# Air-driven pin lift for wafer process chambers

**Who and why**
- A service firm leases out refurbished process chambers. Their lifts run day and night and are changed by one technician, kneeling under the chamber.

**What it must do**
- Raise and lower a hoop of wafer pins by 45 mm from below the chamber floor.
- Lift 95 kg on the centre line at 0.6 MPa, and push steadily with 1,310 N to free a stuck hoop.
- Bear 200 N downward or 40 N sideways on the hoop, 150 mm off centre. The pins there may turn 1 mm each way at most.
- Move at up to 50 mm/s, set on the unit separately for up and down.
- Survive a stall at 1.0 MPa after a regulator fault.
- Last 2 million strokes.

**What it fits**
- Chamber floor: recess 68 mm across and 10.5 mm deep, opening 50 mm, six M6 on a 78 mm circle.
- Hoop: 8 mm centring pin, three M5 screws on a 38 mm circle. Its seat lies 112 mm above the sealing face when lowered, adjustable over 1 mm.
- Machine: two 1/4 inch air lines at 0.4 to 0.6 MPa from its own valve; 24 V end signals through two M8 three-pin plugs (IEC 61076-2-104). Its stop circuit holds the valve's last state.
- Room below the sealing face: 260 mm long, 85 mm from the centre line, air lines apart.
- Mass: 5 kg at most.

**Environment**
- High vacuum above, room air below. Helium leak below 1 x 10^-9 mbar l/s.
- No grease and no trapped air on the vacuum side.

**Service**
- The air drive can be changed with the unit still bolted to the chamber.

**Business**
- 300 units a year, build cost at most 1,500 euros.
- Made by a small precision machining shop. There is no money for dies or moulds, and its lathes cannot cut a groove into an end face.

## Design

**Where the push comes from**

The 95 kg weighs 932 N. Bringing it to 50 mm/s in 0.1 s adds 48 N, and the moving parts, about 1.3 kg, bring the total to 993 N. The stuck hoop asks more: 1,310 N. A 50 mm air cylinder gives π/4 x 50² x 0.6 = 1,178 N, which is too little. The next size, 63 mm, gives 1,870 N and needs only 70% of that, which leaves 30% for friction. At 1.0 MPa it pushes with 3,117 N, and I size the load path for that.

I consider putting the cylinder beside the shaft to save length. Even tucked against a 56 mm neck, a 77 mm body sits 66.5 mm off the centre line. Its far side would then be 105 mm out, where 85 mm is allowed, and 1,310 N would load the guides with 87 N m. So everything stands in one line. That makes length the problem, and a standard tie-rod cylinder of this bore and stroke, about 165 mm long, would take the unit past 300 mm. A compact cylinder is 91 mm long and brings it to 230 mm behind the sealing face.

I buy the cylinder whole. A honed bore, a chromed rod and low-speed seals are another firm's trade, and making them here would spend the cost target on something a catalogue sells.

**Keeping air out of the chamber**

A sliding seal on the shaft needs grease and carries gas inward on every stroke. An edge-welded bellows does neither. Under a 50 mm opening I get a 49 mm sleeve, bored 46, over a bellows 44 mm outside and 24 inside. It has 66 folds, so each works through 45/66 = 0.68 mm. With its ends it is 51 mm long lowered and 96 raised, and I order it for 47 to 102 mm and 3 million strokes.

Room air inside tends to bow such a bellows. Two lined rings between its packs ride on the shaft and hold it straight. I estimate a margin of one and a half against bowing, still to be tested.

The chamber flange carries the bellows on a long neck, so the folds begin 47 mm above the sealing face. The raised sleeve ends at 46 mm and still covers them. Flange and shaft are 316L stainless. The shaft is turned in one piece with its head, so, apart from the bellows' own seams, the only joints between air and vacuum are two welds and one rubber ring. Each weld joins two lips 1 mm thick, with a relief behind, so that the solid metal does not draw off the heat.

The ring's groove lies in an end face, which our lathes cannot cut, so it is milled and its floor polished. At 2.7 mm deep it squeezes the 3.53 mm cord by 24%.

**Guiding a load that hangs off centre**

200 N at 150 mm is 30 N m. If the guide bore ended at the neck's front face, only 20 mm would be left for bushings, enough for one. So the neck runs on as a 30 mm tube inside the chamber flange's 32 mm bore and holds two PTFE-lined bushings 69 mm apart. Each takes 30/0.069 = 435 N, or 1.5 MPa on 20 x 15 mm. Above the bushings the shaft is thinnest at its 19.3 mm grinding relief, where 30 N m gives 43 MPa. Both bushing seats are one bore, cut in one pass.

The sideways 40 N makes 6 N m of torque, which must not reach the bellows. A ball spline would hold it, at a price and with an outside nut that this tube cannot take. I use a flat bronze key on the shaft's tail, running in a greased steel rail on the air side. At a mean radius of 19.75 mm the key sees 304 N, about 3 MPa.

**Joining rod and shaft without forcing them**

Two guided shafts in line never agree perfectly. A stud in the piston rod therefore pushes through a crowned button on the shaft's flat end. A slotted socket over both heads does the pulling, with 0.2 mm of end play and 0.5 mm of sideways float.

The crown radius is a compromise. With 700 mm, the stall at 3,117 N presses a spot 2.46 mm in radius, and the peak is 1.5 x 3,117/(π x 2.46²) = 246 MPa. The soft shaft first yields at about 272. A 500 mm crown would reach 308. The price of the flat crown is that half a degree of tilt moves the contact 6 mm off centre, which puts 8 N m on the guides at 1,310 N.

Shims of 0.5 mm under the stud set the hoop's height. None to three give -0.5 to +1 mm about the nominal.

**Materials and making**

Adapter and neck hold roughly 320 cm³ of metal. In steel they would weigh 1.6 kg more and break the 5 kg limit, so they are 6061 aluminium. At 300 a year, everything we make is cut from bar, block or sheet, with no tooling to pay off. Stud and socket are 42CrMo4, because they carry the full force on small faces. The sleeve is anodised aluminium; the end cap that takes the hoop is 316, for its threads.

On the vacuum side the cap screws are drilled through, the dowel hole has a cross drilling, and the hoop's threads run through.

**Air and wires**

Two elbow flow controls throttle the air leaving the cylinder, one for each direction. The elbows swivel, and the rear one is turned aside so that its line passes the front one. Two reed switches sit in the cylinder's tracks. Their leads run through grooves into a bay in the adapter's side, where a steel plate holds the M8 plugs 22 mm apart.

**Order of assembly**

The bellows is welded to the flange first. Bushings and stop go into the neck, the flange is screwed on, and the shaft is passed through and keyed. Only now is the shaft's head welded, so the bellows rests untwisted. After the leak test come adapter, cylinder and, through a side window, the socket with its one screw. Cover, sleeve, cap, fittings and switches finish it.

To change the cylinder, the technician lowers the hoop, vents the chamber, locks off the air and bleeds both ends of the cylinder, since a live coupling could crush fingers in the window. The technician then opens the cover, draws the socket, frees the air lines and the two switches, and undoes four screws at the rear. Stud, shims and flow controls move over to the new cylinder. The flange stays bolted up. Of the chamber's own screws, the top one has a groove in the adapter for the long arm of a hex key. The others are turned with the short arm, in the 55 mm between adapter and flange.

**Against the brief**

The check valves asked for below are not yet in the model that follows; they hold up the release.

- Stroke 45 mm, hoop seat at 112 mm: met; the height adjusts over 1.5 mm.
- 95 kg: met, 993 N of 1,870 N at 0.6 MPa. At 0.4 MPa only 1,247 N is there.
- 1,310 N: met if friction stays under 30%; to be tested.
- 200 N and 40 N at 150 mm: met. The shaft's 43 MPa, even doubled at the relief's corners, is well under the 170 MPa at which 316L yields. The bushings see 1.5 MPa, where PTFE linings carry over 50, and the key 3 MPa, where greased bronze carries over 10. Full payload holds on the centre line only.
- Turning: to be tested under load. Lowered is the worst place: 0.04 mm in the groove and about 0.06 mm from tilt in the bushings, at 23.5 mm radius, give 0.6 mm at the pins. The shaft's twist under 6 N m adds about 0.15 mm, and the rail's give and wear come on top, with about 0.2 mm left for them. The give has to be calculated before release; if it takes more, the groove must be closer or the rail stiffer.
- 50 mm/s, set each way: to be tested. There are no end cushions. A stop from 50 mm/s can toss a wafer by v²/2g = 0.13 mm; from 20 mm/s it is 0.02 mm. How much hop is allowed is a question for the buyer, still open.
- Stall at 1.0 MPa: to be tested. The 246 MPa is for solid metal, and the socket's screw hole passes 2 mm under the contact. The stress above the hole must be worked out first; if it yields, hole and screw have to be shorter.
- 2 million strokes: to be tested; the bellows is ordered for 3 million.
- Chamber, hoop, air and plug interfaces: met, with a 67 mm step 11 mm high for the recess, six 6.6 mm holes on 78 mm, an 8 mm pilot hole and three M5 on 38 mm, 1/4 inch push-in fittings and two three-pin M8 plugs. The sleeve's 0.5 mm of room in the opening shrinks to 0.2 mm if the unit sits off centre by the play of its M6 holes, so it has to be centred as it is bolted up.
- Room: met, 230 mm long and 76 mm from the centre line at the knobs. The machine's M8 cables need angled ends to stay within 85 mm.
- Mass: met, estimated at 4.0 to 4.4 kg.
- Leak rate: to be tested on each unit, through two slots that let helium reach the ring.
- No grease in vacuum: met. No trapped air: met. The hoop covers the cap's screw recesses and dowel slot and would trap air there, so two slots, 3 mm wide and 1 mm deep, are milled in the cap's face. One crosses two recesses and the dowel slot, the other starts in the third recess, and both run out to the rim.
- Drive changed in place: met in the 260 mm room, which leaves 30 mm behind the unit. The cylinder's screws are 90 mm long: they come free of the adapter in 8 mm, leave with the cylinder, and still hold a quarter of the stall's 3,117 N each. Once free, a screw's head stands 7 mm out of the body. The key that we are to supply, not yet among the model's parts, has its short arm cut to 20 mm, so it needs 7 + 20 = 27 mm to go on or off; with 100 mm screws it would need 37. The stud is clear of the adapter after 23 mm at most. A worn bellows means cutting two welds at the bench.
- Cost: not costed, so the 1,500 euros aren't shown to hold; parts, welding and assembly must be priced before release. The bought cylinder, the plain key and rail and the lack of tooling serve it.

There is no brake. If the air fails, a heavy load sinks, while vacuum draws an empty shaft up with about 92 N. The machine's held valve covers a stop, but not a loss of air. Holding the load then is missed, and that risk to hands under the hoop stays until a check valve on the rear port, opened by pressure in the front line, holds the load. It needs a hand release for service, and how it fits with only 9 mm left beyond the knobs has to be worked out. Against the vacuum's upward draw the front port needs one as well.

design.py (build123d, millimetres) builds the pieces and their assembly, and ends with product, the parts list, where each made piece names the folder of its shop programs. Its other words: bodies: what moves as one, the first standing still; joins: how the copies of a body hold; joints: a tree, each at 0 in the pose drawn; after: joints that move first; holds_by: the pair that keeps a setting, or hand, or load; stops: copies that meet at the end of a range; springs: their two ends; cables: drawn only; order: each copy with the way it comes from, and how far; show: about six seconds of the product at work; stands: false if it is held, hung or bolted down; mounted: what a wall, door or bench holds; part_of: the larger machine; carries: the load of its use; yearly: how many are made in a year; spec: the ratings, loads, sizes and flows of such a product; drives: what moves each axis; tools: tool points with their payload. Part 1 of 2:

FILE: design.py
"""Pneumatic wafer lift: a compact cylinder drives a bellows-sealed shaft through a chamber flange.

Pieces on the centre line are built along their own z, which points to the tool end; their y is the port side.
"""
import math

from build123d import *


# Fits and edges
RUN = 0.05  # off a shaft that slides
PILOT = 0.05  # off a spigot that locates
CLOSE = 0.03  # off a key or spigot that sets the tool's angle
SLIP = 0.1  # off a spigot or pin that only guides
PRESS = 0.05  # on a bushing in a bored H7 seat
LEAD = 0.5
EDGE = 0.3

# Compact cylinder, bought as a unit
BORE, STROKE = 63, 45
SIDE, BODY_LEN = 77, 91
HALF = SIDE / 2
LOBE_FROM, LOBE_R, LOBE_BLEND = 23.5, 7, 4
WAIST = 35.5
RIB_HALF, RIB_TOP = 11, 37.5
RIDGE_HALF, RIDGE_TOP, RIDGE_FOOT = 9.5, 45.5, 14.5
RIB_FLARE, RIB_R, LIP_R = 1, 1, 0.4
TRACK_D, TRACK_SLIT, TRACK_OUT, TRACK_ASIDE = 4.2, 3, 33, 18.5  # for 4 mm slide-in switches
TIE, TIE_PITCH, TIE_HOLE, TIE_BORE, TIE_SINK, TIE_TAP = 8, 60, 9, 14, 9, 11
SEAT_D, SEAT_DEPTH, COLLAR_BOSS_D = 65, 4.5, 35  # the recess in its front face
# 1/4-18 NPT to ASME B1.20.1; its 1:16 taper is drawn straight
PORT_D, PORT_PITCH, PORT_TAP, PORT_DEPTH, PORT_CORE = 13.35, 1.411, 10.2, 12, 11.35
PORTS = (10.5, 76)

# The cylinder's air rooms, piston and rod
FLOOR, PISTON_LEN, STOP_D, STOP_H = 5, 20, 36, 1
COLLAR_AT, COLLAR_NOSE_D, COLLAR_NOSE = FLOOR + PISTON_LEN + STROKE, 58, 6
FEED_D, FEEDS = 3, (7, 73)
ROD_D, ROD_PROUD, FLATS = 20, 8, 17
ROD_END = BODY_LEN + ROD_PROUD - FLOOR
END_THREAD, END_PITCH, END_CORE, END_TAP, END_DEPTH = 12.7, 1.27, 11.45, 20, 24  # 1/2-20 UNF

# Floating coupling: the stud's crown pushes on the shaft's end, and the socket over both heads pulls
SHIM = (13, 19, 0.5)  # DIN 988; none to three of them set the height from -0.5 to +1
STUD_AT = BODY_LEN + ROD_PROUD + SHIM[2]
STUD_THREAD_LEN, STUD_COLLAR = 17, 3
STUD_NECK = (12, STUD_COLLAR, 4.5)
STUD_RELIEF = (10.7, -2.65, 2.65)
BUTTON_D, BUTTON_T, BUTTON_CROWN = 18.5, 4, 700
BUTTON_TOP = STUD_COLLAR + STUD_NECK[2] + BUTTON_T
BUTTON_RIM = BUTTON_TOP - BUTTON_CROWN + math.sqrt(BUTTON_CROWN**2 - BUTTON_D**2 / 4)
SHAFT_AT = STUD_AT + BUTTON_TOP
TAIL_D, TAIL_HEAD, TAIL_LEN, TAIL_TAP = 19.5, 8, 31, 9  # the shaft's tail is under size, so that its edges never touch the bushings
TAIL_NECK = (STUD_NECK[0], TAIL_HEAD, 4)
SOCKET_D, SOCKET_FLAT, SOCKET_SCREW = 30, 12.5, 4
SLOT_DEPTH, SLOT_NECK, BACKLASH = 8, 13, 0.2
SLOT_FROM, SLOT_TO = SLOT_DEPTH - BUTTON_T - BACKLASH, SLOT_DEPTH + TAIL_HEAD
SOCKET_AT, SOCKET_LEN = SHAFT_AT - SLOT_DEPTH, SLOT_TO + TAIL_NECK[2] - SLIP
SOCKET_SCREW_AT = SLOT_DEPTH + TAIL_HEAD / 2

# Adapter block and its cover
ADAPTER_LEN, ADAPTER_CHAMFER = 63, 5.5
KEY_WAY_W, KEY_WAY_DEPTH = 13, 9.5  # lets a hex key reach the top mounting screw
ADAPTER_SPIGOT, ADAPTER_BORE, ADAPTER_WALL = 2, 55, 8
WINDOW_LEN, WINDOW_H, WINDOW_R, WINDOW_DEPTH = 44, 42, 6.5, 20  # the coupling socket goes in here
RAIL_WAY_W, RAIL_WAY_TO, RAIL_WAY_R = 18, 26.5, 2.5  # the guide rail passes the front wall
COVER_T, COVER_BEVEL = 2, 1.5
COVER_H = SIDE - 2 * (ADAPTER_CHAMFER - COVER_BEVEL)
COVER_PITCH, COVER_ROWS = 27.5, 48
COVER_SCREW, COVER_SCREW_LEN, COVER_TAP, COVER_SINK = 2, 6, 5, 4.5

# Neck
NECK_AT = BODY_LEN + ADAPTER_LEN
NECK_D, NECK_LEN = 56, 42.5
FLANGE_D, NECK_FLANGE_T = 95, 12.5
NECK_FACE = NECK_LEN + NECK_FLANGE_T
BOLT, BOLT_PCD, BOLTS, WASHER_T = 5, 78, 6, 1
NOTCH_FLOOR, NOTCH_R = 32, 4.5
NECK_SPIGOT_D, NECK_SPIGOT = 36, 4
NECK_SCREW_PCD, NECK_TAP = 45, 14
NECK_BORE, NECK_BORE_TO = 31, 35
PILOT_D, PILOT_LEN, GUIDE_D, GUIDE_END = 32, 8, 30, 119
BUSH_D, GUIDE_BUSH_LEN, GUIDE_BUSH_RIM = 23, 15, 1.5
DOWEL_D, DOWEL_LEN, DOWEL_IN, DOWEL_DEPTH, DOWEL_R, FLANGE_DOWEL_R = 4, 10, 6, 7, NECK_SCREW_PCD / 2, 29
DOWEL_PRESS_HOLE, DOWEL_SLIP_HOLE = DOWEL_D - 0.03, DOWEL_D + 0.3  # the pilots centre; the dowels only clock
VENT_D, VENTS = 3, ((52, NOTCH_FLOOR), (72, GUIDE_D / 2))  # the bellows breathes through these

# Guide key on the shaft and its rail in the neck's underside, which keep torque off the bellows
KEY_W, KEY_LEN, KEY_SEAT, KEY_TOP = 8, 16, 6.5, 23.5
KEY_AT = sum(TAIL_NECK[1:]) + LEAD + KEY_LEN / 2
KEYSEAT_LEN, KEYSEAT_R = 20, 2.5
KEY_SCREW, KEY_SCREW_SEAT, KEY_SCREW_BORE, KEY_TAP = 4, 5.5, 8, 10
RAIL_W, RAIL_IN, RAIL_SEAT, RAIL_BACK, RAIL_FROM, RAIL_TO = 14, 16, 24, 26, -32, 31
RAIL_GROOVE_W = KEY_W + RUN  # the key sits close in the shaft, and slides here with 0.08 of play
RAIL_SLOT_R, RAIL_SLOT_FLOOR = 3.5, 13
FOOT_W, FOOT_FROM, FOOT_TO, FOOT_R, FOOT_BLEND = 28, 5, 36, 2, 4.5
FOOT_AT = (FOOT_FROM + FOOT_TO) / 2
RAIL_SCREW, RAIL_TAP, RAIL_SCREWS = 3, 7, (20, 21, 2, 2)

# Bushing stop, a screw whose tip stands behind the rear bushing
PIN_AT, PIN_SEAT, PIN_BORE = 29, 25.5, 11
PIN_HEAD_D, PIN_HEAD_T, PIN_SLOT_W, PIN_SLOT_DEPTH = 10.5, 2.5, 1.5, 1.5
PIN_THREAD, PIN_PITCH, PIN_THREAD_LEN, PIN_TIP_D, PIN_LEN = 8, 1, 11.5, 6, 14
PIN_RELIEF = (6.5, -1.6, 1.6)

# Chamber flange
FLANGE_AT = NECK_AT + NECK_FACE
FLANGE_T, STEP_D, SEAL_FACE = 10, 67, 21
RIM_GROOVE = (94, 4.5, 0.9)
LEAK_SLOT_W, LEAK_SLOT_LEN, LEAK_SLOT_DEPTH = 3, 8, 2.4  # let test helium reach the seal
MOUNT_HOLE = 6.6  # M6 into the chamber floor
CHAMBER_SEAL_D, CHAMBER_GROOVE_W, CHAMBER_GROOVE_DEPTH = 54, 4.6, 2.7
CHAMBER_RING_D, CHAMBER_CORD = 53.57, 3.53  # AS568-227
FLANGE_LEN = 62  # so long that the raised sleeve still covers every fold

# Bellows
BELLOWS_AT = FLANGE_AT + FLANGE_LEN
BELLOWS_D, BELLOWS_BORE, BELLOWS_LEN = 44, 24, 51
PACKS, PACK_FOLDS, FOIL, END_FOIL, BEAD = 3, 22, 0.15, 0.3, 0.4
RIDER_BORE, RIDER_T = 20.4, 1.5  # rings between the packs ride on the shaft, so that the air inside cannot bow the bellows
WELD_D, WELD_LIP, WELD_ROOT, WELD_RELIEF = 40, 1, 37, 2
WELD_PILOT_D, WELD_PILOT_LEN = 35, 2
WELD_END_LEN, WELD_END_PLATE = 6, 1  # the waist between lip and plate takes a split chill ring
FLANGE_RELIEF = (WELD_ROOT, FLANGE_LEN - WELD_LIP - WELD_RELIEF, WELD_RELIEF)

# Lift shaft
SHAFT_D = 20
HEAD_AT, HEAD_T = BELLOWS_AT + BELLOWS_LEN - SHAFT_AT, 7
BOSS_D, BOSS_H = 30, 4.5
SHAFT_LEN = HEAD_AT + HEAD_T + BOSS_H
GRIND_RELIEF = (19.3, HEAD_AT - WELD_PILOT_LEN - 3, 3)
HEAD_ROOT = 34  # under the seam's root, so that the solid head cannot chill the weld lip
HEAD_RELIEF = (HEAD_ROOT, HEAD_AT + WELD_LIP, WELD_RELIEF)
DOWEL_VENT_D, DOWEL_VENT_AT = 1.5, SHAFT_LEN - DOWEL_DEPTH + 0.5  # no air stays under the dowel in vacuum

# Sleeve and end cap
SLEEVE_D, SLEEVE_LEN, CAP_LEN, SKIRT_GAP, CAP_SEAM = 49, 89, 22, 1, 0.2
SLEEVE_AT = FLANGE_AT + SEAL_FACE + SKIRT_GAP
CAP_AT = SLEEVE_AT + SLEEVE_LEN
SLEEVE_BORE, SLEEVE_NECK_D, SLEEVE_NECK_BORE, SLEEVE_LIP = 46, 45, 42, 2
SLEEVE_LAND_D, SLEEVE_LAND_H = 39, 0.5  # the cap clamps this land, and its tapped holes vent round it
SLEEVE_TOP = SHAFT_AT + HEAD_AT + HEAD_T + SLEEVE_LIP - SLEEVE_AT
CAP_SKIRT_BORE, CAP_SEAT, CAP_POCKET = 45.5, SLEEVE_TOP - SLEEVE_LEN, 14
CAP_SCREW, CAP_SCREW_LEN, CAP_PCD, CAP_BORE, CAP_SINK, CAP_TAP = 4, 10, 22, 8, 4.5, 7.5
CAP_SLOT_W, CAP_SLOT_LEN = DOWEL_D + 0.02, 6  # radial, so that the dowel only clocks the cap
CAP_VENT_W, CAP_VENT_DEPTH, CAP_VENT_AT = 3, 1, -9  # the cross slot meets two screw recesses and the dowel's slot
TOOL_PILOT, TOOL_PCD = 8, 38  # the lift hoop's pilot and three M5

# Flow controls, from the port face up and along the outlet
STEM_IN, STEM_D, STEM_HEX, STEM_HEX_AT, STEM_HEX_TO, STEM_COLLAR_D, ELBOW_AT, STEM_TOP = 6.5, 10, 17, 1.5, 6, 14, 8, 23
ELBOW_D, OUTLET_H, OUTLET_NECK_D, OUTLET_D, OUTLET_FROM, OUTLET_TO = 15, 18, 9.5, 12, 10.5, 20
KNOB_D, KNOB_AT, KNOB_TOP, KNOB_DISH_D, KNOB_DISH = 13, 23.5, 30, 10, 0.3
RELEASE_D, RELEASE_FROM, RELEASE_TO = 11, 20.5, 25
TUBE_D, TUBE_BORE, TUBE_LEN = 6.35, 4.2, 45
NEEDLE_D, NEEDLE_SEAT, NEEDLE_THREAD_AT, GRIP_D, GRIP_FROM, TUBE_STOP = 5, 12, 20.5, 8.5, 15, 11.5

# End switches in the far side's tracks, and their plugs on a plate over the wiring bay
SWITCH_D, SWITCH_LEN = 4, 22
SET_SCREW, SET_SCREW_LEN, SET_SCREW_AT = 2.5, 4, 3  # bears on the track's floor and lifts the switch against its lips
SWITCH_OUT = TRACK_OUT + 0.15
SET_SCREW_OUT = TRACK_OUT - math.sqrt(TRACK_D**2 / 4 - (SET_SCREW / 2 - EDGE) ** 2) + SET_SCREW_LEN
SWITCHES = ((0.5, -TRACK_ASIDE), (0.5 + STROKE, TRACK_ASIDE))
CABLE_D, CABLE_GROOVE_W, CABLE_GROOVE_DEPTH = 2.6, 4, 7
BAY_LEN, BAY_W, BAY_R, BAY_DEPTH = 39, 44, 6.5, 9.5
BAY_FROM = (ADAPTER_LEN - BAY_LEN) / 2
PLATE_LEN, PLATE_W, PLATE_T, PLATE_R = 61, 50, 1.5, 3
PLATE_SCREW, PLATE_TAP, PLATE_SCREWS = 3, 7.5, (51, 26, 2, 2)
PLUG_THREAD, PLUG_PITCH, PLUG_FLAT, PLUG_LEN, PLUG_PLAY = 8, 1, 3.5, 13.5, 0.15
PLUG_D, PLUG_BACK, PLUG_BOOT_D, PLUG_BOOT = 12, 9, 4.5, 10
PLUG_AT, PLUG_ASIDE = 10, 11  # from the middle of the plate
PLUGS = [(PLUG_AT, PLUG_ASIDE), (PLUG_AT, -PLUG_ASIDE)]

AXIS_H = FLANGE_D / 2
PITCH = {2: 0.4, 2.5: 0.45, 3: 0.5, 4: 0.7, 5: 0.8, 8: 1.25}
CORE = {2: 1.6, 3: 2.5, 4: 3.3, 5: 4.2, 8: 6.8}
CLEAR = {2: 2.4, 3: 3.4, 4: 4.5, 5: 5.5}

# Hole and slot patterns as (radius, count, first angle)
FLANGE_SCREWS = (BOLT_PCD / 2, BOLTS, 0)
CHAMBER_SCREWS = (BOLT_PCD / 2, BOLTS, 90)
LEAK_SLOTS = (STEP_D / 2, 2, 120)
NECK_SCREWS = (NECK_SCREW_PCD / 2, 4, 45)
SLEEVE_SCREWS = (CAP_PCD / 2, 3, 90)
TOOL_SCREWS = (TOOL_PCD / 2, 3, 30)

# Turned contours as (diameter, z) or (diameter, z, chamfer), from the rear to the front
BODY_INSIDE = [(BORE, FLOOR), (BORE, COLLAR_AT + COLLAR_NOSE), (COLLAR_NOSE_D, COLLAR_AT + COLLAR_NOSE), (COLLAR_NOSE_D, COLLAR_AT + STOP_H),
               (STOP_D, COLLAR_AT + STOP_H), (STOP_D, COLLAR_AT), (ROD_D, COLLAR_AT), (ROD_D, BODY_LEN)]
PISTON_OUTSIDE = [(STOP_D, 0), (STOP_D, STOP_H), (BORE - RUN, STOP_H, 2), (BORE - RUN, PISTON_LEN, LEAD), (ROD_D - RUN, PISTON_LEN),
                  (ROD_D - RUN, ROD_END, LEAD)]
STUD_OUTSIDE = [(END_THREAD, -STUD_THREAD_LEN, 1), (END_THREAD, 0), (BUTTON_D, 0, EDGE), (BUTTON_D, BUTTON_RIM)]
SOCKET_OUTSIDE = [(SOCKET_D, 0, LEAD), (SOCKET_D, SOCKET_LEN, LEAD)]
NECK_OUTSIDE = [(NECK_SPIGOT_D - SLIP, -NECK_SPIGOT, LEAD), (NECK_SPIGOT_D - SLIP, 0), (NECK_D, 0, EDGE), (NECK_D, NECK_LEN),
                (FLANGE_D, NECK_LEN, LEAD), (FLANGE_D, NECK_FACE, LEAD), (PILOT_D - PILOT, NECK_FACE),
                (PILOT_D - PILOT, NECK_FACE + PILOT_LEN), (GUIDE_D, NECK_FACE + PILOT_LEN + 2), (GUIDE_D, GUIDE_END, LEAD)]
NECK_INSIDE = [(NECK_BORE, -NECK_SPIGOT, EDGE), (NECK_BORE, NECK_BORE_TO), (BUSH_D, NECK_BORE_TO, LEAD), (BUSH_D, GUIDE_END, LEAD)]
PIN_OUTSIDE = [(PIN_TIP_D, -PIN_LEN, EDGE), (PIN_TIP_D, -PIN_THREAD_LEN - 1), (PIN_THREAD, -PIN_THREAD_LEN),
               (PIN_THREAD, 0), (PIN_HEAD_D, 0, EDGE), (PIN_HEAD_D, PIN_HEAD_T, EDGE)]
FLANGE_OUTSIDE = [(FLANGE_D, 0, LEAD), (FLANGE_D, FLANGE_T, LEAD), (STEP_D, FLANGE_T), (STEP_D, SEAL_FACE, LEAD),
                  (WELD_D, SEAL_FACE), (WELD_D, FLANGE_LEN), (WELD_PILOT_D - PILOT, FLANGE_LEN),
                  (WELD_PILOT_D - PILOT, FLANGE_LEN + WELD_PILOT_LEN, EDGE)]
FLANGE_INSIDE = [(PILOT_D, 0, 0.8), (PILOT_D, FLANGE_LEN + WELD_PILOT_LEN)]
SHAFT_OUTSIDE = [(TAIL_D - PILOT, 0, LEAD), (TAIL_D - PILOT, TAIL_LEN), (SHAFT_D - RUN, TAIL_LEN + 1), (SHAFT_D - RUN, HEAD_AT - WELD_PILOT_LEN),
                 (WELD_PILOT_D - PILOT, HEAD_AT - WELD_PILOT_LEN, EDGE), (WELD_PILOT_D - PILOT, HEAD_AT), (WELD_D, HEAD_AT),
                 (WELD_D, HEAD_AT + HEAD_T, LEAD), (BOSS_D - CLOSE, HEAD_AT + HEAD_T), (BOSS_D - CLOSE, SHAFT_LEN, EDGE)]
SLEEVE_OUTSIDE = [(SLEEVE_D, 0, EDGE), (SLEEVE_D, SLEEVE_LEN - CAP_SEAM, EDGE), (SLEEVE_NECK_D, SLEEVE_LEN - CAP_SEAM),
                  (SLEEVE_NECK_D, SLEEVE_TOP - SLEEVE_LAND_H, EDGE), (SLEEVE_LAND_D, SLEEVE_TOP - SLEEVE_LAND_H), (SLEEVE_LAND_D, SLEEVE_TOP)]
SLEEVE_INSIDE = [(SLEEVE_BORE, 0, LEAD), (SLEEVE_BORE, SLEEVE_LEN - SLEEVE_LIP), (SLEEVE_NECK_BORE, SLEEVE_LEN - SLEEVE_LIP, LEAD),
                 (SLEEVE_NECK_BORE, SLEEVE_TOP - SLEEVE_LIP), (BOSS_D, SLEEVE_TOP - SLEEVE_LIP, LEAD), (BOSS_D, SLEEVE_TOP)]
CAP_OUTSIDE = [(SLEEVE_D, 0, EDGE), (SLEEVE_D, CAP_LEN, 0.8)]
CAP_INSIDE = [(CAP_SKIRT_BORE, 0, LEAD), (CAP_SKIRT_BORE, CAP_SEAT), (BOSS_D, CAP_SEAT, EDGE), (BOSS_D, CAP_POCKET), (TOOL_PILOT, CAP_POCKET),
              (TOOL_PILOT, CAP_LEN, EDGE)]


def half_section(outside, inside=None):
    """The half section of a turned piece between its two contours."""
    corners = outside + (inside or [(0, outside[0][1]), (0, outside[-1][1])])[::-1]
    with BuildSketch(Plane.XZ, mode=Mode.PRIVATE) as section:
        Polygon(*[(d / 2, z) for d, z, *_ in corners], align=None)
        for d, z, *size in corners:
            if size:
                chamfer(section.vertices().sort_by_distance((d / 2, z, 0))[0], size[0])
    return section.sketch


def band(d, start, width, other_d):
    """The half section of a groove or a plain ring between two diameters."""
    low, high = sorted((d, other_d))
    return half_section([(high, start), (high, start + width)], [(low, start), (low, start + width)])


def drill_depth(size, tap_depth):
    """A blind tapped hole is drilled three pitches deeper than its thread."""
    return tap_depth + 3 * PITCH[size]


def tapped(size, depth):
    """The sizes of a blind tapped hole: the core drill, and the thread at its major diameter."""
    return dict(radius=CORE[size] / 2, depth=drill_depth(size, depth), counter_bore_radius=size / 2, counter_bore_depth=depth)


def rear_face(z):
    return Plane((0, 0, z), x_dir=(1, 0, 0), z_dir=(0, 0, -1))


def side_face(normal, distance, z):
    """A plane on a side of a piece, with its x along the centre line."""
    return Plane(Vector(normal) * distance + Vector(0, 0, z), x_dir=(0, 0, 1), z_dir=normal)


TOP, BOTTOM, NEAR, FAR = (0, 1, 0), (0, -1, 0), (-1, 0, 0), (1, 0, 0)


def make_coupling_stud():
    with BuildPart() as stud:
        revolve(half_section(STUD_OUTSIDE), Axis.Z)
        with BuildSketch(Plane.XZ):
            with BuildLine():
                RadiusArc((0, BUTTON_TOP), (BUTTON_D / 2, BUTTON_RIM), BUTTON_CROWN)
                Polyline((BUTTON_D / 2, BUTTON_RIM), (0, BUTTON_RIM), (0, BUTTON_TOP))
            make_face()
        revolve(axis=Axis.Z)
        revolve(band(*STUD_RELIEF, END_THREAD), Axis.Z, mode=Mode.SUBTRACT)
        revolve(band(*STUD_NECK, BUTTON_D), Axis.Z, mode=Mode.SUBTRACT)
        with BuildSketch(Plane.XY.offset(BUTTON_TOP)):
            Circle(BUTTON_D)
            RegularPolygon(FLATS / 2, 6, major_radius=False, mode=Mode.SUBTRACT)
        extrude(amount=-BUTTON_T, mode=Mode.SUBTRACT)
    return stud.part


def make_coupling_socket():
    """Open toward the far side, it slides over the stud's button and the shaft's tail."""
    with BuildPart() as socket:
        revolve(half_section(SOCKET_OUTSIDE), Axis.Z)
        for width, start, end in ((SLOT_NECK, 0, SOCKET_LEN), (TAIL_D, SLOT_FROM, SLOT_TO)):
            with BuildSketch(Plane.XY.offset(start)), Locations((SOCKET_D / 2, 0)):
                SlotCenterToCenter(SOCKET_D, width)
            extrude(amount=end - start, mode=Mode.SUBTRACT)
        seat = side_face(NEAR, SOCKET_FLAT, SOCKET_SCREW_AT)
        split(bisect_by=seat, keep=Keep.BOTTOM)
        with Locations(seat):
            Hole(CLEAR[SOCKET_SCREW] / 2)
    return socket.part


def adapter_section():
    """The chamfered square, set back on the near side by the cover's thickness."""
    with BuildSketch(mode=Mode.PRIVATE) as section:
        Rectangle(SIDE, SIDE)
        chamfer(section.vertices(), ADAPTER_CHAMFER)
        with Locations((-HALF, 0)):
            Rectangle(2 * COVER_T, SIDE, mode=Mode.SUBTRACT)
    return section.sketch


def make_adapter_block():
    wall_at = ADAPTER_LEN - ADAPTER_WALL
    with BuildPart() as block:
        extrude(adapter_section(), ADAPTER_LEN)
        revolve(half_section([(SEAT_D - SLIP, -ADAPTER_SPIGOT, EDGE), (SEAT_D - SLIP, 0)]), Axis.Z)
        with Locations(rear_face(-ADAPTER_SPIGOT)):
            CounterBoreHole(NECK_SPIGOT_D / 2, ADAPTER_BORE / 2, wall_at + ADAPTER_SPIGOT)
        chamfer(block.edges().filter_by(GeomType.CIRCLE).sort_by(Axis.Z)[-1], LEAD)
        with Locations(rear_face(0)), GridLocations(TIE_PITCH, TIE_PITCH, 2, 2):
            CounterBoreHole(**tapped(TIE, TIE_TAP))
        with BuildSketch(Plane.XY.offset(wall_at)):
            with PolarLocations(*NECK_SCREWS):
                Circle(CLEAR[BOLT] / 2)
            with Locations((DOWEL_R, 0)):
                Circle(DOWEL_SLIP_HOLE / 2)
            RectangleRounded(RAIL_WAY_W, RAIL_WAY_TO, RAIL_WAY_R, align=(Align.CENTER, Align.MAX))
        extrude(amount=ADAPTER_WALL, mode=Mode.SUBTRACT)
        with BuildSketch(side_face(TOP, HALF, ADAPTER_LEN / 2)):
            Rectangle(ADAPTER_LEN + 2 * ADAPTER_SPIGOT, KEY_WAY_W)
        extrude(amount=-KEY_WAY_DEPTH, mode=Mode.SUBTRACT)
        cover_face = side_face(NEAR, HALF - COVER_T, ADAPTER_LEN / 2)
        with BuildSketch(cover_face):
            RectangleRounded(WINDOW_LEN, WINDOW_H, WINDOW_R)
        extrude(amount=-WINDOW_DEPTH, mode=Mode.SUBTRACT)
        with Locations(cover_face), GridLocations(COVER_PITCH, COVER_ROWS, 3, 2):
            CounterBoreHole(**tapped(COVER_SCREW, COVER_TAP))
        # The switch leads reach the bay through two grooves.
        plate_face = side_face(FAR, HALF, ADAPTER_LEN / 2)
        with BuildSketch(plate_face):
            RectangleRounded(BAY_LEN, BAY_W, BAY_R)
        extrude(amount=-BAY_DEPTH, mode=Mode.SUBTRACT)
        with BuildSketch(side_face(FAR, HALF, BAY_FROM / 2)), GridLocations(0, 2 * TRACK_ASIDE, 1, 2):
            Rectangle(BAY_FROM + 2 * BAY_R, CABLE_GROOVE_W)
        extrude(amount=-CABLE_GROOVE_DEPTH, mode=Mode.SUBTRACT)
        with Locations(plate_face), GridLocations(*PLATE_SCREWS):
            CounterBoreHole(**tapped(PLATE_SCREW, PLATE_TAP))
    return block.part


def make_access_cover():
    with BuildPart() as cover:
        with BuildSketch():
            Rectangle(ADAPTER_LEN, COVER_H)
        extrude(amount=COVER_T)
        chamfer(cover.edges().filter_by(Axis.X).group_by(Axis.Z)[-1], COVER_BEVEL)
        with Locations((0, 0, COVER_T)), GridLocations(COVER_PITCH, COVER_ROWS, 3, 2):
            CounterSinkHole(CLEAR[COVER_SCREW] / 2, COVER_SINK / 2, counter_sink_angle=90)
    return cover.part


def make_neck():
    with BuildPart() as neck:
        revolve(half_section(NECK_OUTSIDE, NECK_INSIDE), Axis.Z)
        # The notches clear the heads of the chamber's mounting screws.
        with BuildSketch(Plane.XY.offset(NECK_LEN)), PolarLocations(NOTCH_FLOOR, *CHAMBER_SCREWS[1:]):
            RectangleRounded(FLANGE_D / 2, KEY_WAY_W, NOTCH_R, align=(Align.MIN, Align.CENTER))
        extrude(amount=NECK_FLANGE_T, mode=Mode.SUBTRACT)
        with Locations((0, 0, NECK_FACE)), PolarLocations(*FLANGE_SCREWS):
            Hole(CLEAR[BOLT] / 2)
        with Locations(rear_face(0)), PolarLocations(*NECK_SCREWS):
            CounterBoreHole(**tapped(BOLT, NECK_TAP))
        with Locations((DOWEL_R, 0, 0), (FLANGE_DOWEL_R, 0, NECK_FACE)):
            Hole(DOWEL_PRESS_HOLE / 2, DOWEL_DEPTH)
        with Locations(side_face(TOP, NECK_D / 2, PIN_AT)):
            CounterBoreHole(PIN_THREAD / 2, PIN_BORE / 2, NECK_D / 2 - PIN_SEAT, NECK_D / 2)
        rail_seat = side_face(BOTTOM, RAIL_SEAT, 0)
        with BuildSketch(rail_seat):
            Rectangle(2 * (FOOT_TO + LEAD), NECK_D)
        extrude(amount=NECK_D / 2 - RAIL_SEAT + 1, mode=Mode.SUBTRACT)
        with BuildSketch(rail_seat):
            RectangleRounded(2 * (RAIL_TO + RAIL_SLOT_R), RAIL_W, RAIL_SLOT_R)
        extrude(amount=RAIL_SLOT_FLOOR - RAIL_SEAT, mode=Mode.SUBTRACT)
        with Locations(side_face(BOTTOM, RAIL_SEAT, FOOT_AT)), GridLocations(*RAIL_SCREWS):
            CounterBoreHole(**tapped(RAIL_SCREW, RAIL_TAP))
        for z, radius in VENTS:
            with BuildSketch(side_face(BOTTOM, radius, z)):
                Circle(VENT_D / 2)
            extrude(amount=-radius, mode=Mode.SUBTRACT)
    return neck.part


def make_guide_key():
    with BuildPart() as key:
        with BuildSketch() as outline:
            Rectangle(KEY_LEN, KEY_W - CLOSE)
            chamfer(outline.vertices(), LEAD)
        extrude(amount=KEY_TOP - KEY_SEAT)
        chamfer(key.edges().filter_by(Plane.XY), EDGE)
        with Locations(rear_face(0)):
            CounterBoreHole(**tapped(KEY_SCREW, KEY_TAP))
    return key.part


def make_guide_rail():
    """A channel that is let into the neck and reaches back into the adapter; z = 0 is the neck's rear face."""
    seat, width = side_face(BOTTOM, RAIL_SEAT, 0), RAIL_W - CLOSE
    with BuildPart() as rail:
        with BuildSketch(seat) as back:
            with Locations((RAIL_FROM, 0)):
                Rectangle(RAIL_TO - RAIL_FROM, width, align=(Align.MIN, Align.CENTER))
            with Locations((FOOT_AT, 0)):
                RectangleRounded(FOOT_TO - FOOT_FROM, FOOT_W, FOOT_R)
            fillet(back.vertices().sort_by_distance((FOOT_FROM, 0, 0))[:2], FOOT_BLEND)
        extrude(amount=RAIL_BACK - RAIL_SEAT)
        with BuildSketch(Plane.XY.offset(RAIL_FROM)) as cheeks:
            with Locations((0, -(RAIL_IN + RAIL_SEAT) / 2)):
                Rectangle(width, RAIL_SEAT - RAIL_IN)
                Rectangle(RAIL_GROOVE_W, RAIL_SEAT - RAIL_IN, mode=Mode.SUBTRACT)
            chamfer(cheeks.vertices().group_by(Axis.Y)[-1], EDGE)
        extrude(amount=RAIL_TO - RAIL_FROM)
        with Locations(side_face(BOTTOM, RAIL_BACK, FOOT_AT)), GridLocations(*RAIL_SCREWS):
            Hole(CLEAR[RAIL_SCREW] / 2)
    return rail.part


def make_bushing_stop():
    with BuildPart() as pin:
        revolve(half_section(PIN_OUTSIDE), Axis.Z)
        revolve(band(*PIN_RELIEF, PIN_THREAD), Axis.Z, mode=Mode.SUBTRACT)
        with BuildSketch(Plane.XY.offset(PIN_HEAD_T)):
            Rectangle(PIN_BORE, PIN_SLOT_W)
        extrude(amount=-PIN_SLOT_DEPTH, mode=Mode.SUBTRACT)
    return pin.part


def make_chamber_flange():
    with BuildPart() as flange:
        revolve(half_section(FLANGE_OUTSIDE, FLANGE_INSIDE), Axis.Z)
        revolve(band(*RIM_GROOVE, FLANGE_D), Axis.Z, mode=Mode.SUBTRACT)
        revolve(band(*FLANGE_RELIEF, WELD_D), Axis.Z, mode=Mode.SUBTRACT)
        with BuildSketch(Plane.XY.offset(SEAL_FACE)):
            Circle(CHAMBER_SEAL_D / 2 + CHAMBER_GROOVE_W)
            Circle(CHAMBER_SEAL_D / 2, mode=Mode.SUBTRACT)
        extrude(amount=-CHAMBER_GROOVE_DEPTH, mode=Mode.SUBTRACT)
        with BuildSketch(Plane.XY.offset(SEAL_FACE)), PolarLocations(*LEAK_SLOTS):
            Rectangle(LEAK_SLOT_LEN, LEAK_SLOT_W)
        extrude(amount=-LEAK_SLOT_DEPTH, mode=Mode.SUBTRACT)
        with PolarLocations(*FLANGE_SCREWS):
            Hole(BOLT / 2)
        with PolarLocations(*CHAMBER_SCREWS):
            Hole(MOUNT_HOLE / 2)
        with Locations((FLANGE_DOWEL_R, 0, 0)):
            Hole(DOWEL_SLIP_HOLE / 2, DOWEL_DEPTH)
    return flange.part


def make_lift_shaft():
    with BuildPart() as shaft:
        revolve(half_section(SHAFT_OUTSIDE), Axis.Z)
        revolve(band(*GRIND_RELIEF, SHAFT_D), Axis.Z, mode=Mode.SUBTRACT)
        revolve(band(*HEAD_RELIEF, WELD_D), Axis.Z, mode=Mode.SUBTRACT)
        revolve(band(*TAIL_NECK, SHAFT_D), Axis.Z, mode=Mode.SUBTRACT)
        with BuildSketch(side_face(BOTTOM, KEY_SEAT, KEY_AT)):
            RectangleRounded(KEYSEAT_LEN, KEY_W, KEYSEAT_R)
        extrude(amount=SHAFT_D / 2, mode=Mode.SUBTRACT)
        with Locations(side_face(TOP, SHAFT_D / 2, KEY_AT)):
            CounterBoreHole(CLEAR[KEY_SCREW] / 2, KEY_SCREW_BORE / 2, SHAFT_D / 2 - KEY_SCREW_SEAT)
        with Locations(side_face(NEAR, (TAIL_D - PILOT) / 2, TAIL_HEAD / 2)):
            CounterBoreHole(**tapped(SOCKET_SCREW, TAIL_TAP))
        with Locations((0, 0, SHAFT_LEN)), PolarLocations(*SLEEVE_SCREWS):
            CounterBoreHole(**tapped(CAP_SCREW, CAP_TAP))
        with Locations((0, -CAP_PCD / 2, SHAFT_LEN)):
            Hole(DOWEL_PRESS_HOLE / 2, DOWEL_DEPTH)
        with Locations(side_face(BOTTOM, WELD_D / 2, DOWEL_VENT_AT)):
            Hole(DOWEL_VENT_D / 2, (WELD_D - CAP_PCD) / 2)
    return shaft.part


def make_sleeve():
    with BuildPart() as sleeve:
        revolve(half_section(SLEEVE_OUTSIDE, SLEEVE_INSIDE), Axis.Z)
    return sleeve.part


def make_end_cap():
    with BuildPart() as cap:
        revolve(half_section(CAP_OUTSIDE, CAP_INSIDE), Axis.Z)
        with Locations((0, 0, CAP_LEN)):
            with PolarLocations(*SLEEVE_SCREWS):
                CounterBoreHole(CLEAR[CAP_SCREW] / 2, CAP_BORE / 2, CAP_SINK)
            with PolarLocations(*TOOL_SCREWS):
                Hole(BOLT / 2)
        with BuildSketch(Plane.XY.offset(CAP_POCKET)), Locations((0, -CAP_PCD / 2)):
            SlotOverall(CAP_SLOT_LEN, CAP_SLOT_W, rotation=90)
        extrude(amount=CAP_LEN - CAP_POCKET, mode=Mode.SUBTRACT)
        # Under the hoop, the screw recesses and the dowel's slot vent to the rim.
        with BuildSketch(Plane.XY.offset(CAP_LEN)):
            with Locations((0, CAP_VENT_AT)):
                Rectangle(SLEEVE_D, CAP_VENT_W)
            with Locations((0, CAP_PCD / 2)):
                Rectangle(CAP_VENT_W, SLEEVE_D / 2, align=(Align.CENTER, Align.MIN))
        extrude(amount=-CAP_VENT_DEPTH, mode=Mode.SUBTRACT)
    return cap.part


def make_plug_plate():
    with BuildPart() as plate:
        with BuildSketch():
            RectangleRounded(PLATE_LEN, PLATE_W, PLATE_R)
        extrude(amount=PLATE_T)
        with GridLocations(*PLATE_SCREWS):
            Hole(CLEAR[PLATE_SCREW] / 2)
        # A flat in each hole keeps the plug from turning.
        with BuildSketch(), Locations(*PLUGS):
            Circle(PLUG_THREAD / 2 + PLUG_PLAY)
            with Locations((PLUG_FLAT + PLUG_PLAY, 0)):
                Rectangle(PLUG_THREAD, PLUG_THREAD, align=(Align.MIN, Align.CENTER), mode=Mode.SUBTRACT)
        extrude(amount=PLATE_T, mode=Mode.SUBTRACT)
    return plate.part


# Bought parts


def body_section():
    """The extruded section: four screw lobes, four ribs, the port ridge on the top one, and eight switch tracks."""
    corners, tracks = [], []
    for quarter in range(4):
        half_w = RIDGE_FOOT if quarter == 1 else RIB_HALF
        ridge = [(RIDGE_TOP, RIDGE_HALF, RIB_R), (RIB_TOP, RIDGE_HALF + RIB_FLARE, RIB_R)] if quarter == 1 else []
        flank = ridge + [(RIB_TOP, half_w, RIB_R), (WAIST, half_w + RIB_FLARE, RIB_R), (WAIST, TRACK_ASIDE + 1, 0), (HALF, LOBE_FROM, LOBE_BLEND)]
        face = [(u, -v, r) for u, v, r in flank[::-1]] + flank + [(HALF, HALF, LOBE_R)]
        corners += [(Vector(u, v).rotate(Axis.Z, 90 * quarter), r) for u, v, r in face]
        tracks += [Rot(Z=90 * quarter) * Pos(TRACK_OUT, way * TRACK_ASIDE) for way in (-1, 1)]
    with BuildSketch(mode=Mode.PRIVATE) as section:
        Polygon(*[point for point, _ in corners], align=None)
        for point, radius in corners:
            if radius:
                fillet(section.vertices().sort_by_distance(point)[0], radius)
        with Locations(*tracks):
            Circle(TRACK_D / 2, mode=Mode.SUBTRACT)
            Rectangle(HALF - TRACK_OUT, TRACK_SLIT, align=(Align.MIN, Align.CENTER), mode=Mode.SUBTRACT)
        lips = [v for v in section.vertices() for track in tracks
                if (at := (track.inverse() * Pos(v)).position).length < TRACK_D and abs(abs(at.Y) - TRACK_SLIT / 2) < 1e-3]
        fillet(lips, LIP_R)
        with GridLocations(TIE_PITCH, TIE_PITCH, 2, 2):
            Circle(TIE_HOLE / 2, mode=Mode.SUBTRACT)
    return section.sketch


def make_cylinder_body():
    """The fixed part of the bought cylinder, with its front collar."""
    with BuildPart() as body:
        extrude(body_section(), BODY_LEN)
        revolve(half_section(BODY_INSIDE), Axis.Z, mode=Mode.SUBTRACT)
        revolve(band(SEAT_D, BODY_LEN - SEAT_DEPTH, SEAT_DEPTH, COLLAR_BOSS_D), Axis.Z, mode=Mode.SUBTRACT)
        with Locations(rear_face(0)), GridLocations(TIE_PITCH, TIE_PITCH, 2, 2):
            Hole(TIE_BORE / 2, TIE_SINK)
        with Locations(*[side_face(TOP, RIDGE_TOP, z) for z in PORTS]):
            CounterBoreHole(PORT_CORE / 2, PORT_D / 2, PORT_TAP, PORT_DEPTH)
        with Locations(*[side_face(TOP, RIDGE_TOP, z) for z in FEEDS]):
            Hole(FEED_D / 2, RIDGE_TOP - BORE / 2 + 1)
    return body.part


def make_piston():
    """The moving part of the bought cylinder: piston and rod."""
    with BuildPart() as piston:
        revolve(half_section(PISTON_OUTSIDE), Axis.Z)
        with BuildSketch(Plane.XY.offset(ROD_END)), PolarLocations(FLATS / 2, 2, 90):
            Rectangle(ROD_D, ROD_D, align=(Align.MIN, Align.CENTER))
        extrude(amount=-ROD_PROUD, mode=Mode.SUBTRACT)
        with Locations((0, 0, ROD_END)):
            CounterBoreHole(END_CORE / 2, END_THREAD / 2, END_TAP, END_DEPTH)
    return piston.part


def make_o_ring(bore, cord):
    with BuildPart() as ring:
        Torus((bore + cord) / 2, cord / 2)
    return ring.part


def make_plain_ring(bore, outside, width):
    with BuildPart() as ring:
        revolve(band(bore, 0, width, outside), Axis.Z)
    return ring.part


def make_guide_bushing():
    """Drawn free: pressed into its H7 seat, the bore closes to 20 and leaves the shaft its running play."""
    outside = [(GUIDE_D, -GUIDE_BUSH_RIM), (GUIDE_D, 0), (BUSH_D + PRESS, 0), (BUSH_D + PRESS, GUIDE_BUSH_LEN, LEAD)]
    with BuildPart() as bushing:
        revolve(half_section(outside, [(SHAFT_D + PRESS, -GUIDE_BUSH_RIM, LEAD), (SHAFT_D + PRESS, GUIDE_BUSH_LEN, EDGE)]), Axis.Z)
    return bushing.part


def make_bellows():
    """Packs of foil diaphragms, welded at their inner and outer edges in turn, with rider rings between them."""
    length, inner, outer = BELLOWS_LEN - 2 * WELD_END_LEN, BELLOWS_BORE / 2, BELLOWS_D / 2
    pack = (length - 2 * END_FOIL - (PACKS - 1) * RIDER_T) / PACKS
    pitch, starts = pack / PACK_FOLDS, [END_FOIL + k * (pack + RIDER_T) for k in range(PACKS)]
    vacuum_side, air_side = [(outer, 0)], [(outer - BEAD, 0)]
    for z in (k * pitch for k in range(PACK_FOLDS)):  # the diaphragms' nested ripples are drawn straight
        vacuum_side += [(outer, z + FOIL), (inner + BEAD, z + pitch / 2), (outer, z + pitch - FOIL)]
        air_side += [(inner, z + pitch / 2 - FOIL), (inner, z + pitch / 2 + FOIL), (outer - BEAD, z + pitch)]
    with BuildPart() as bellows:
        with BuildSketch(Plane.XZ):
            with Locations(*[(0, z) for z in starts]):
                Polygon(*vacuum_side, (outer, pack), *air_side[::-1], align=None)
            with Locations(*[(outer, z) for z in starts[1:]]):
                Rectangle(outer - RIDER_BORE / 2, RIDER_T, align=Align.MAX)
            with Locations((outer, END_FOIL), (outer, length)):
                Rectangle(outer - inner, END_FOIL, align=Align.MAX)
        revolve(axis=Axis.Z)
    return bellows.part


def make_bellows_end():
    """The bellows maker's end fitting: a piloted weld lip, a waist, and the plate that carries the foil."""
    plate_at, recess = WELD_END_LEN - WELD_END_PLATE, WELD_PILOT_LEN + LEAD
    outside = [(WELD_D, 0), (WELD_D, WELD_LIP), (WELD_ROOT, WELD_LIP), (WELD_ROOT, plate_at), (BELLOWS_D, plate_at), (BELLOWS_D, WELD_END_LEN)]
    inside = [(WELD_PILOT_D, 0, LEAD), (WELD_PILOT_D, recess), (PILOT_D, recess), (PILOT_D, plate_at), (BELLOWS_BORE, plate_at),
              (BELLOWS_BORE, WELD_END_LEN)]
    with BuildPart() as end:
        revolve(half_section(outside, inside), Axis.Z)
    return end.part


def make_valve_stem():
    outside = [(PORT_D, -STEM_IN, 1), (PORT_D, STEM_HEX_TO), (STEM_COLLAR_D, STEM_HEX_TO), (STEM_COLLAR_D, ELBOW_AT),
               (STEM_D, ELBOW_AT), (STEM_D, STEM_TOP)]
    inside = [(7, -STEM_IN), (7, NEEDLE_SEAT - 2), (4, NEEDLE_SEAT - 1), (4, NEEDLE_SEAT), (7, NEEDLE_SEAT),
              (7, NEEDLE_THREAD_AT), (NEEDLE_D, NEEDLE_THREAD_AT), (NEEDLE_D, STEM_TOP)]
    with BuildPart() as stem:
        with BuildSketch(Plane.XY.offset(STEM_HEX_AT)):
            RegularPolygon(STEM_HEX / 2, 6, major_radius=False)
        extrude(amount=STEM_HEX_TO - STEM_HEX_AT)
        revolve(half_section([(STEM_HEX + 2, STEM_HEX_AT, 0.9), (STEM_HEX + 2, STEM_HEX_TO, 0.9)], [(STEM_D, STEM_HEX_AT), (STEM_D, STEM_HEX_TO)]),
                Axis.Z, mode=Mode.INTERSECT)
        revolve(half_section(outside, inside), Axis.Z)
        with BuildSketch(Plane.YZ), Locations((0, OUTLET_H)):
            Circle(TUBE_BORE / 2)
        extrude(amount=STEM_D, mode=Mode.SUBTRACT)
    return stem.part


def make_valve_elbow():
    with BuildPart() as elbow:
        revolve(half_section([(ELBOW_D, ELBOW_AT, LEAD), (ELBOW_D, STEM_TOP, 0.8)]), Axis.Z)
        for d, start in ((OUTLET_NECK_D, STEM_D / 4), (OUTLET_D, OUTLET_FROM)):
            with BuildSketch(Plane.YZ.offset(start)), Locations((0, OUTLET_H)):
                Circle(d / 2)
            extrude(amount=OUTLET_TO - start)
        fillet(elbow.edges().filter_by(GeomType.CIRCLE).filter_by(lambda e: abs(e.radius - OUTLET_D / 2) < 1e-3), 0.7)
        Hole(STEM_D / 2)
        for d, start in ((TUBE_BORE, 0), (TUBE_D, TUBE_STOP), (GRIP_D, GRIP_FROM)):
            with BuildSketch(Plane.YZ.offset(start)), Locations((0, OUTLET_H)):
                Circle(d / 2)
            extrude(amount=OUTLET_TO, mode=Mode.SUBTRACT)
    return elbow.part


def make_valve_knob():
    """The push-lock knob with its needle."""
    needle = [(1, NEEDLE_SEAT - 0.5), (4.2, NEEDLE_SEAT + 4), (4.2, NEEDLE_THREAD_AT), (NEEDLE_D, NEEDLE_THREAD_AT), (NEEDLE_D, KNOB_AT)]
    with BuildPart() as knob:
        revolve(half_section(needle + [(KNOB_D, KNOB_AT), (KNOB_D, KNOB_TOP, 0.7)]), Axis.Z)
        with BuildSketch(Plane.XY.offset(KNOB_AT + 1.5)), PolarLocations(KNOB_D / 2 + 1.5, 8):
            Circle(2)
        extrude(amount=KNOB_TOP - KNOB_AT, mode=Mode.SUBTRACT)
        with Locations((0, 0, KNOB_TOP)):
            Hole(KNOB_DISH_D / 2, KNOB_DISH)
    return knob.part


def make_release_collar():
    outside = [(GRIP_D, GRIP_FROM), (GRIP_D, RELEASE_FROM), (RELEASE_D, RELEASE_FROM, EDGE), (RELEASE_D, RELEASE_TO, 0.8)]
    with BuildPart() as collar:
        revolve(half_section(outside, [(TUBE_D, GRIP_FROM), (TUBE_D, RELEASE_TO, LEAD)]), Axis.Z)
    return collar.part


def make_reed_switch():
    with BuildPart() as switch:
        with BuildSketch():
            Circle(SWITCH_D / 2)
            Rectangle(WAIST - SWITCH_OUT, TRACK_SLIT - 0.2, align=(Align.MIN, Align.CENTER))
        extrude(amount=SWITCH_LEN)
        with Locations(side_face(FAR, 0, SET_SCREW_AT)):
            Hole(SET_SCREW / 2)
    return switch.part


def make_switch_plug():
    """An angled M8 panel plug to IEC 61076-2-104, moulded on the switch's lead and keyed by the places of its three pins."""
    with BuildPart() as plug:
        revolve(half_section([(PLUG_D, -PLUG_BACK, 1), (PLUG_D, 0), (PLUG_THREAD, 0), (PLUG_THREAD, PLUG_LEN, EDGE)]), Axis.Z)
        with BuildSketch(Plane.YZ), Locations((0, SWITCH_OUT - HALF)):
            Circle(PLUG_BOOT_D / 2)
        extrude(amount=-PLUG_BOOT)
        with BuildSketch(), Locations((PLUG_FLAT, 0)):
            Rectangle(PLUG_THREAD, PLUG_THREAD, align=(Align.MIN, Align.CENTER))
        extrude(amount=PLUG_LEN, mode=Mode.SUBTRACT)
        with BuildSketch(Plane.XY.offset(PLUG_LEN)):
            Circle(2.9)
            with PolarLocations(1.7, 3, 0, 270):
                Circle(0.5, mode=Mode.SUBTRACT)
        extrude(amount=-7, mode=Mode.SUBTRACT)
    return plug.part


def make_cap_screw(d, length, vent=0, washer=0):
    head, key = {4: (7, 3), 5: (8.5, 4), 8: (13, 6)}[d]
    with BuildPart() as screw:
        revolve(half_section([(d, -length, min(0.12 * d, 0.6)), (d, 0), (head, 0), (head, d, d / 10)]), Axis.Z)
        with BuildSketch(Plane.XY.offset(d)):
            RegularPolygon(key / 2, 6, major_radius=False)
        extrude(amount=-0.55 * d, mode=Mode.SUBTRACT)
        if washer:
            revolve(half_section([(2 * d, -washer), (2 * d, 0)]), Axis.Z)
        if vent:
            Hole(vent / 2)
    return screw.part


def make_button_screw(d, length):
    head, key = {3: (5.7, 2), 4: (7.6, 2.5)}[d]
    rim, crown = (head / 2, 0.1 * d), (0.6 * key, 0.55 * d)
    with BuildPart() as screw:
        with BuildSketch(Plane.XZ):
            with BuildLine():
                Polyline(crown, (0, crown[1]), (0, 0), (head / 2, 0), rim)
                RadiusArc(crown, rim, 1.1 * d)
            make_face()
        revolve(axis=Axis.Z)
        revolve(half_section([(d, -length, 0.12 * d), (d, 0)]), Axis.Z)
        with BuildSketch(Plane.XY.offset(crown[1])):
            RegularPolygon(key / 2, 6, major_radius=False)
        extrude(amount=-0.35 * d, mode=Mode.SUBTRACT)
    return screw.part


def make_cover_screw():
    with BuildPart() as screw:
        revolve(half_section([(COVER_SCREW, -COVER_SCREW_LEN, 0.2), (COVER_SCREW, (COVER_SCREW - COVER_SINK) / 2), (COVER_SINK, 0)]), Axis.Z)
        with BuildSketch():
            RegularPolygon(0.65, 6, major_radius=False)
        extrude(amount=-0.9, mode=Mode.SUBTRACT)
    return screw.part


def make_set_screw():
    with BuildPart() as screw:
        revolve(half_section([(SET_SCREW, -SET_SCREW_LEN, EDGE), (SET_SCREW, 0)]), Axis.Z)
        with BuildSketch():
            RegularPolygon(0.65, 6, major_radius=False)
        extrude(amount=-1.5, mode=Mode.SUBTRACT)
    return screw.part


def make_thin_nut(d, flats, height):
    with BuildPart() as nut:
        with BuildSketch():
            RegularPolygon(flats / 2, 6, major_radius=False)
        extrude(amount=height)
        revolve(half_section([(flats - 0.2, 0), (1.16 * flats, height / 5), (1.16 * flats, 0.8 * height), (flats - 0.2, height)]), Axis.Z, mode=Mode.INTERSECT)
        Hole(d / 2)
    return nut.part


def make_dowel():
    with BuildPart() as dowel:
        revolve(half_section([(DOWEL_D, 0, 0.4), (DOWEL_D, DOWEL_LEN, 0.4)]), Axis.Z)
    return dowel.part


def on_axis(x):
    """A place on the centre line: the piece's z forward, its y up."""
    return Location(Plane((x, 0, AXIS_H), x_dir=(0, 1, 0), z_dir=(1, 0, 0)))


def middle(groove):
    return groove[1] + groove[2] / 2


def thread(male, d, pitch, start, end):
    return {"male": male, "d": d, "pitch": pitch, "from": start, "to": end}


def copies(name, count):
    return [f"{name}-{k + 1}" for k in range(count)]

if __name__ == "__main__":
    back = Rot(180, 0, 0)
    ports = [Pos(x, 0, AXIS_H + RIDGE_TOP) for x in PORTS]
    outlet = Pos(0, 0, OUTLET_H) * Rot(0, 90, 0)
    cover = Pos(BODY_LEN + ADAPTER_LEN / 2, COVER_T - HALF, AXIS_H) * Rot(90, 0, 0)
    plate = Pos(BODY_LEN + ADAPTER_LEN / 2, HALF, AXIS_H) * Rot(-90, 0, 0)
    foot = Pos(NECK_AT + FOOT_AT, 0, AXIS_H - RAIL_BACK) * back
    m8x90, m5x20, m3x8 = make_cap_screw(8, 90), make_cap_screw(5, 20), make_button_screw(3, 8)
    vented_screw = make_cap_screw(CAP_SCREW, CAP_SCREW_LEN, vent=1)
    flange_screw, dowel, cover_screw, set_screw = make_cap_screw(BOLT, 20, washer=WASHER_T), make_dowel(), make_cover_screw(), make_set_screw()
    stem, elbow, knob, release = make_valve_stem(), make_valve_elbow(), make_valve_knob(), make_release_collar()
    guide_bushing, weld_end = make_guide_bushing(), make_bellows_end()
    switch, plug, plug_nut = make_reed_switch(), make_switch_plug(), make_thin_nut(PLUG_THREAD, 13, 4)

    assembly = Compound(children=[
        on_axis(0) * make_cylinder_body(),  # Cylinder body
        on_axis(FLOOR) * make_piston(),  # Piston
        *[on_axis(TIE_SINK) * place * back * m8x90 for place in GridLocations(TIE_PITCH, TIE_PITCH, 2, 2)],  # Cylinder screw
        *[port * stem for port in ports],  # Flow control stem
        *[port * elbow for port in ports],  # Flow control elbow
        *[port * knob for port in ports],  # Flow control knob
        *[port * outlet * release for port in ports],  # Release collar
        ports[0] * outlet * Pos(0, 0, TUBE_STOP) * make_plain_ring(TUBE_BORE, TUBE_D, TUBE_LEN),  # Air tube
        on_axis(FLOOR + ROD_END) * make_plain_ring(*SHIM),  # Height shim
        on_axis(STUD_AT) * make_coupling_stud(),  # Coupling stud
        on_axis(SOCKET_AT) * make_coupling_socket(),  # Coupling socket
        Pos(SOCKET_AT + SOCKET_SCREW_AT, -SOCKET_FLAT, AXIS_H) * Rot(90, 0, 0) * make_button_screw(SOCKET_SCREW, 10),  # Coupling screw
        on_axis(BODY_LEN) * make_adapter_block(),  # Adapter block
        cover * make_access_cover(),  # Access cover
        *[cover * Pos(0, 0, COVER_T) * place * cover_screw for place in GridLocations(COVER_PITCH, COVER_ROWS, 3, 2)],  # Cover screw
        on_axis(NECK_AT) * make_neck(),  # Neck
        *[on_axis(NECK_AT - ADAPTER_WALL) * place * back * m5x20 for place in PolarLocations(*NECK_SCREWS)],  # Neck screw
        on_axis(NECK_AT + DOWEL_IN - DOWEL_LEN) * Pos(DOWEL_R, 0) * dowel,  # Dowel-1
        on_axis(FLANGE_AT - DOWEL_IN) * Pos(FLANGE_DOWEL_R, 0) * dowel,  # Dowel-2
        on_axis(SHAFT_AT + SHAFT_LEN - DOWEL_IN) * Pos(0, -CAP_PCD / 2) * dowel,  # Dowel-3
        on_axis(NECK_AT + NECK_BORE_TO) * guide_bushing,  # Guide bushing-1
        on_axis(NECK_AT + GUIDE_END) * back * guide_bushing,  # Guide bushing-2
        Pos(NECK_AT + PIN_AT, 0, AXIS_H + PIN_SEAT) * make_bushing_stop(),  # Bushing stop
        Pos(SHAFT_AT + KEY_AT, 0, AXIS_H - KEY_SEAT) * back * make_guide_key(),  # Guide key
        Pos(SHAFT_AT + KEY_AT, 0, AXIS_H + KEY_SCREW_SEAT) * make_cap_screw(KEY_SCREW, 20),  # Key screw
        on_axis(NECK_AT) * make_guide_rail(),  # Guide rail
        *[foot * place * m3x8 for place in GridLocations(*RAIL_SCREWS)],  # Rail screw
        on_axis(FLANGE_AT) * make_chamber_flange(),  # Chamber flange
        *[on_axis(NECK_AT + NECK_LEN - WASHER_T) * place * back * flange_screw for place in PolarLocations(*FLANGE_SCREWS)],  # Flange screw
        on_axis(FLANGE_AT + SEAL_FACE - CHAMBER_GROOVE_DEPTH + CHAMBER_CORD / 2) * make_o_ring(CHAMBER_RING_D, CHAMBER_CORD),  # Chamber seal
        on_axis(BELLOWS_AT + WELD_END_LEN) * make_bellows(),  # Bellows
        on_axis(BELLOWS_AT) * weld_end,  # Bellows end-1
        on_axis(BELLOWS_AT + BELLOWS_LEN) * back * weld_end,  # Bellows end-2
        on_axis(SHAFT_AT) * make_lift_shaft(),  # Lift shaft
        on_axis(SLEEVE_AT) * make_sleeve(),  # Sleeve
        on_axis(CAP_AT) * make_end_cap(),  # End cap
        *[on_axis(CAP_AT + CAP_LEN - CAP_SINK) * place * vented_screw for place in PolarLocations(*SLEEVE_SCREWS)],  # Sleeve screw
        *[on_axis(x) * Pos(SWITCH_OUT, up) * switch for x, up in SWITCHES],  # Reed switch
        *[on_axis(x + SET_SCREW_AT) * Pos(SET_SCREW_OUT, up) * Rot(0, 90, 0) * set_screw for x, up in SWITCHES],  # Switch screw
        plate * make_plug_plate(),  # Plug plate
        *[plate * Pos(x, y) * plug for x, y in PLUGS],  # Switch plug
        *[plate * Pos(x, y, PLATE_T) * plug_nut for x, y in PLUGS],  # Plug nut
        *[plate * Pos(0, 0, PLATE_T) * place * m3x8 for place in GridLocations(*PLATE_SCREWS)],  # Plate screw
    ])

WORK_MPA, MOST_MPA = 0.6, 1.0
PUSH = round(WORK_MPA * math.pi * BORE**2 / 4)
PEAK = round(MOST_MPA * math.pi * BORE**2 / 4)
HOOP_OUT, HOOP_LOAD, HOOP_PUSH = 150, 200, 40  # off the axis the guides are rated for 30 N m of tilt and 6 N m of torque
CYLINDER = "compact air cylinder 63 x 45, double acting, low-speed seals and grease, magnetic piston, through holes, 1/4 NPT, 10 bar"
BELLOWS = (f"edge-welded bellows {BELLOWS_D} x {BELLOWS_BORE}, {PACKS * PACK_FOLDS} rippled folds of {FOIL} AM350, two PEEK-lined rider rings, "
           "316L weld ends, 47 to 102 long, 3 million strokes")
FLOW_CONTROL = "elbow flow control, meter-out, push-lock knob, 1/4 NPT to 1/4 inch push-in, 10 bar"
REED_SWITCH = "slide-in reed switch 4 mm, 24 V 40 mA, two-wire, with lead and moulded angled M8 panel plug"
FLOW_CONTROL_PARTS = ("Flow control stem", "Flow control elbow", "Flow control knob", "Release collar")
FORWARD, REARWARD, UP, DOWN, FAR_SIDE, NEAR_SIDE = [1, 0, 0], [-1, 0, 0], [0, 0, 1], [0, 0, -1], [0, 1, 0], [0, -1, 0]
OUTLET_Z = AXIS_H + RIDGE_TOP + OUTLET_H
HOOP_CENTRE = [CAP_AT + CAP_LEN, HOOP_OUT, AXIS_H]

product = {
    "name": "Pneumatic wafer lift actuator, 63 bore, 45 stroke",
    "yearly": 300,
    "pieces": {
        "Coupling stud": {"folder": "coupling_stud", "material": "alloy steel 42CrMo4", "finish": "nickel",
                          "threads": [thread(True, END_THREAD, END_PITCH, [0, 0, -STUD_THREAD_LEN], [0, 0, STUD_RELIEF[1]])]},
        "Coupling socket": {"folder": "coupling_socket", "material": "alloy steel 42CrMo4", "finish": "nickel"},
        "Adapter block": {"folder": "adapter_block", "material": "aluminium 6061-T6", "finish": "anodised aluminium"},
        "Access cover": {"folder": "access_cover", "material": "aluminium 6061-T6", "finish": "anodised aluminium"},
        "Neck": {"folder": "neck", "material": "aluminium 6061-T6", "finish": "polished aluminium",
                 "threads": [thread(False, PIN_THREAD, PIN_PITCH, [0, PIN_SEAT, PIN_AT], [0, NECK_BORE / 2 - 1, PIN_AT])]},
        "Bushing stop": {"folder": "bushing_stop", "material": "phosphor bronze", "finish": "bronze",
                         "threads": [thread(True, PIN_THREAD, PIN_PITCH, [0, 0, -PIN_THREAD_LEN], [0, 0, PIN_RELIEF[1]])]},
        "Guide key": {"folder": "guide_key", "material": "phosphor bronze", "finish": "bronze"},
        "Guide rail": {"folder": "guide_rail", "material": "stainless steel 303", "finish": "stainless steel"},
        "Chamber flange": {"folder": "chamber_flange", "material": "stainless steel 316", "finish": "stainless steel"},
        "Lift shaft": {"folder": "lift_shaft", "material": "stainless steel 316", "finish": "stainless steel"},
        "Sleeve": {"folder": "sleeve", "material": "aluminium 6061-T6", "finish": "black anodised"},
        "End cap": {"folder": "end_cap", "material": "stainless steel 316", "finish": "#747472 polished"},
        "Plug plate": {"folder": "plug_plate", "material": "stainless steel 304", "finish": "stainless steel"},
        "Cylinder body": {"bought": CYLINDER, "material": "aluminium 6063-T6", "finish": "#a39f98 anodised", "grams": 690,
                          "threads": [thread(False, PORT_D, PORT_PITCH, [0, RIDGE_TOP, z], [0, RIDGE_TOP - PORT_TAP, z]) for z in PORTS]},
        "Piston": {"bought": CYLINDER, "material": "steel C45", "finish": "chrome", "grams": 325,
                   "threads": [thread(False, END_THREAD, END_PITCH, [0, 0, ROD_END], [0, 0, ROD_END - END_TAP])]},
        "Chamber seal": {"bought": "ORING 53.57x3.53", "material": "rubber FKM"},
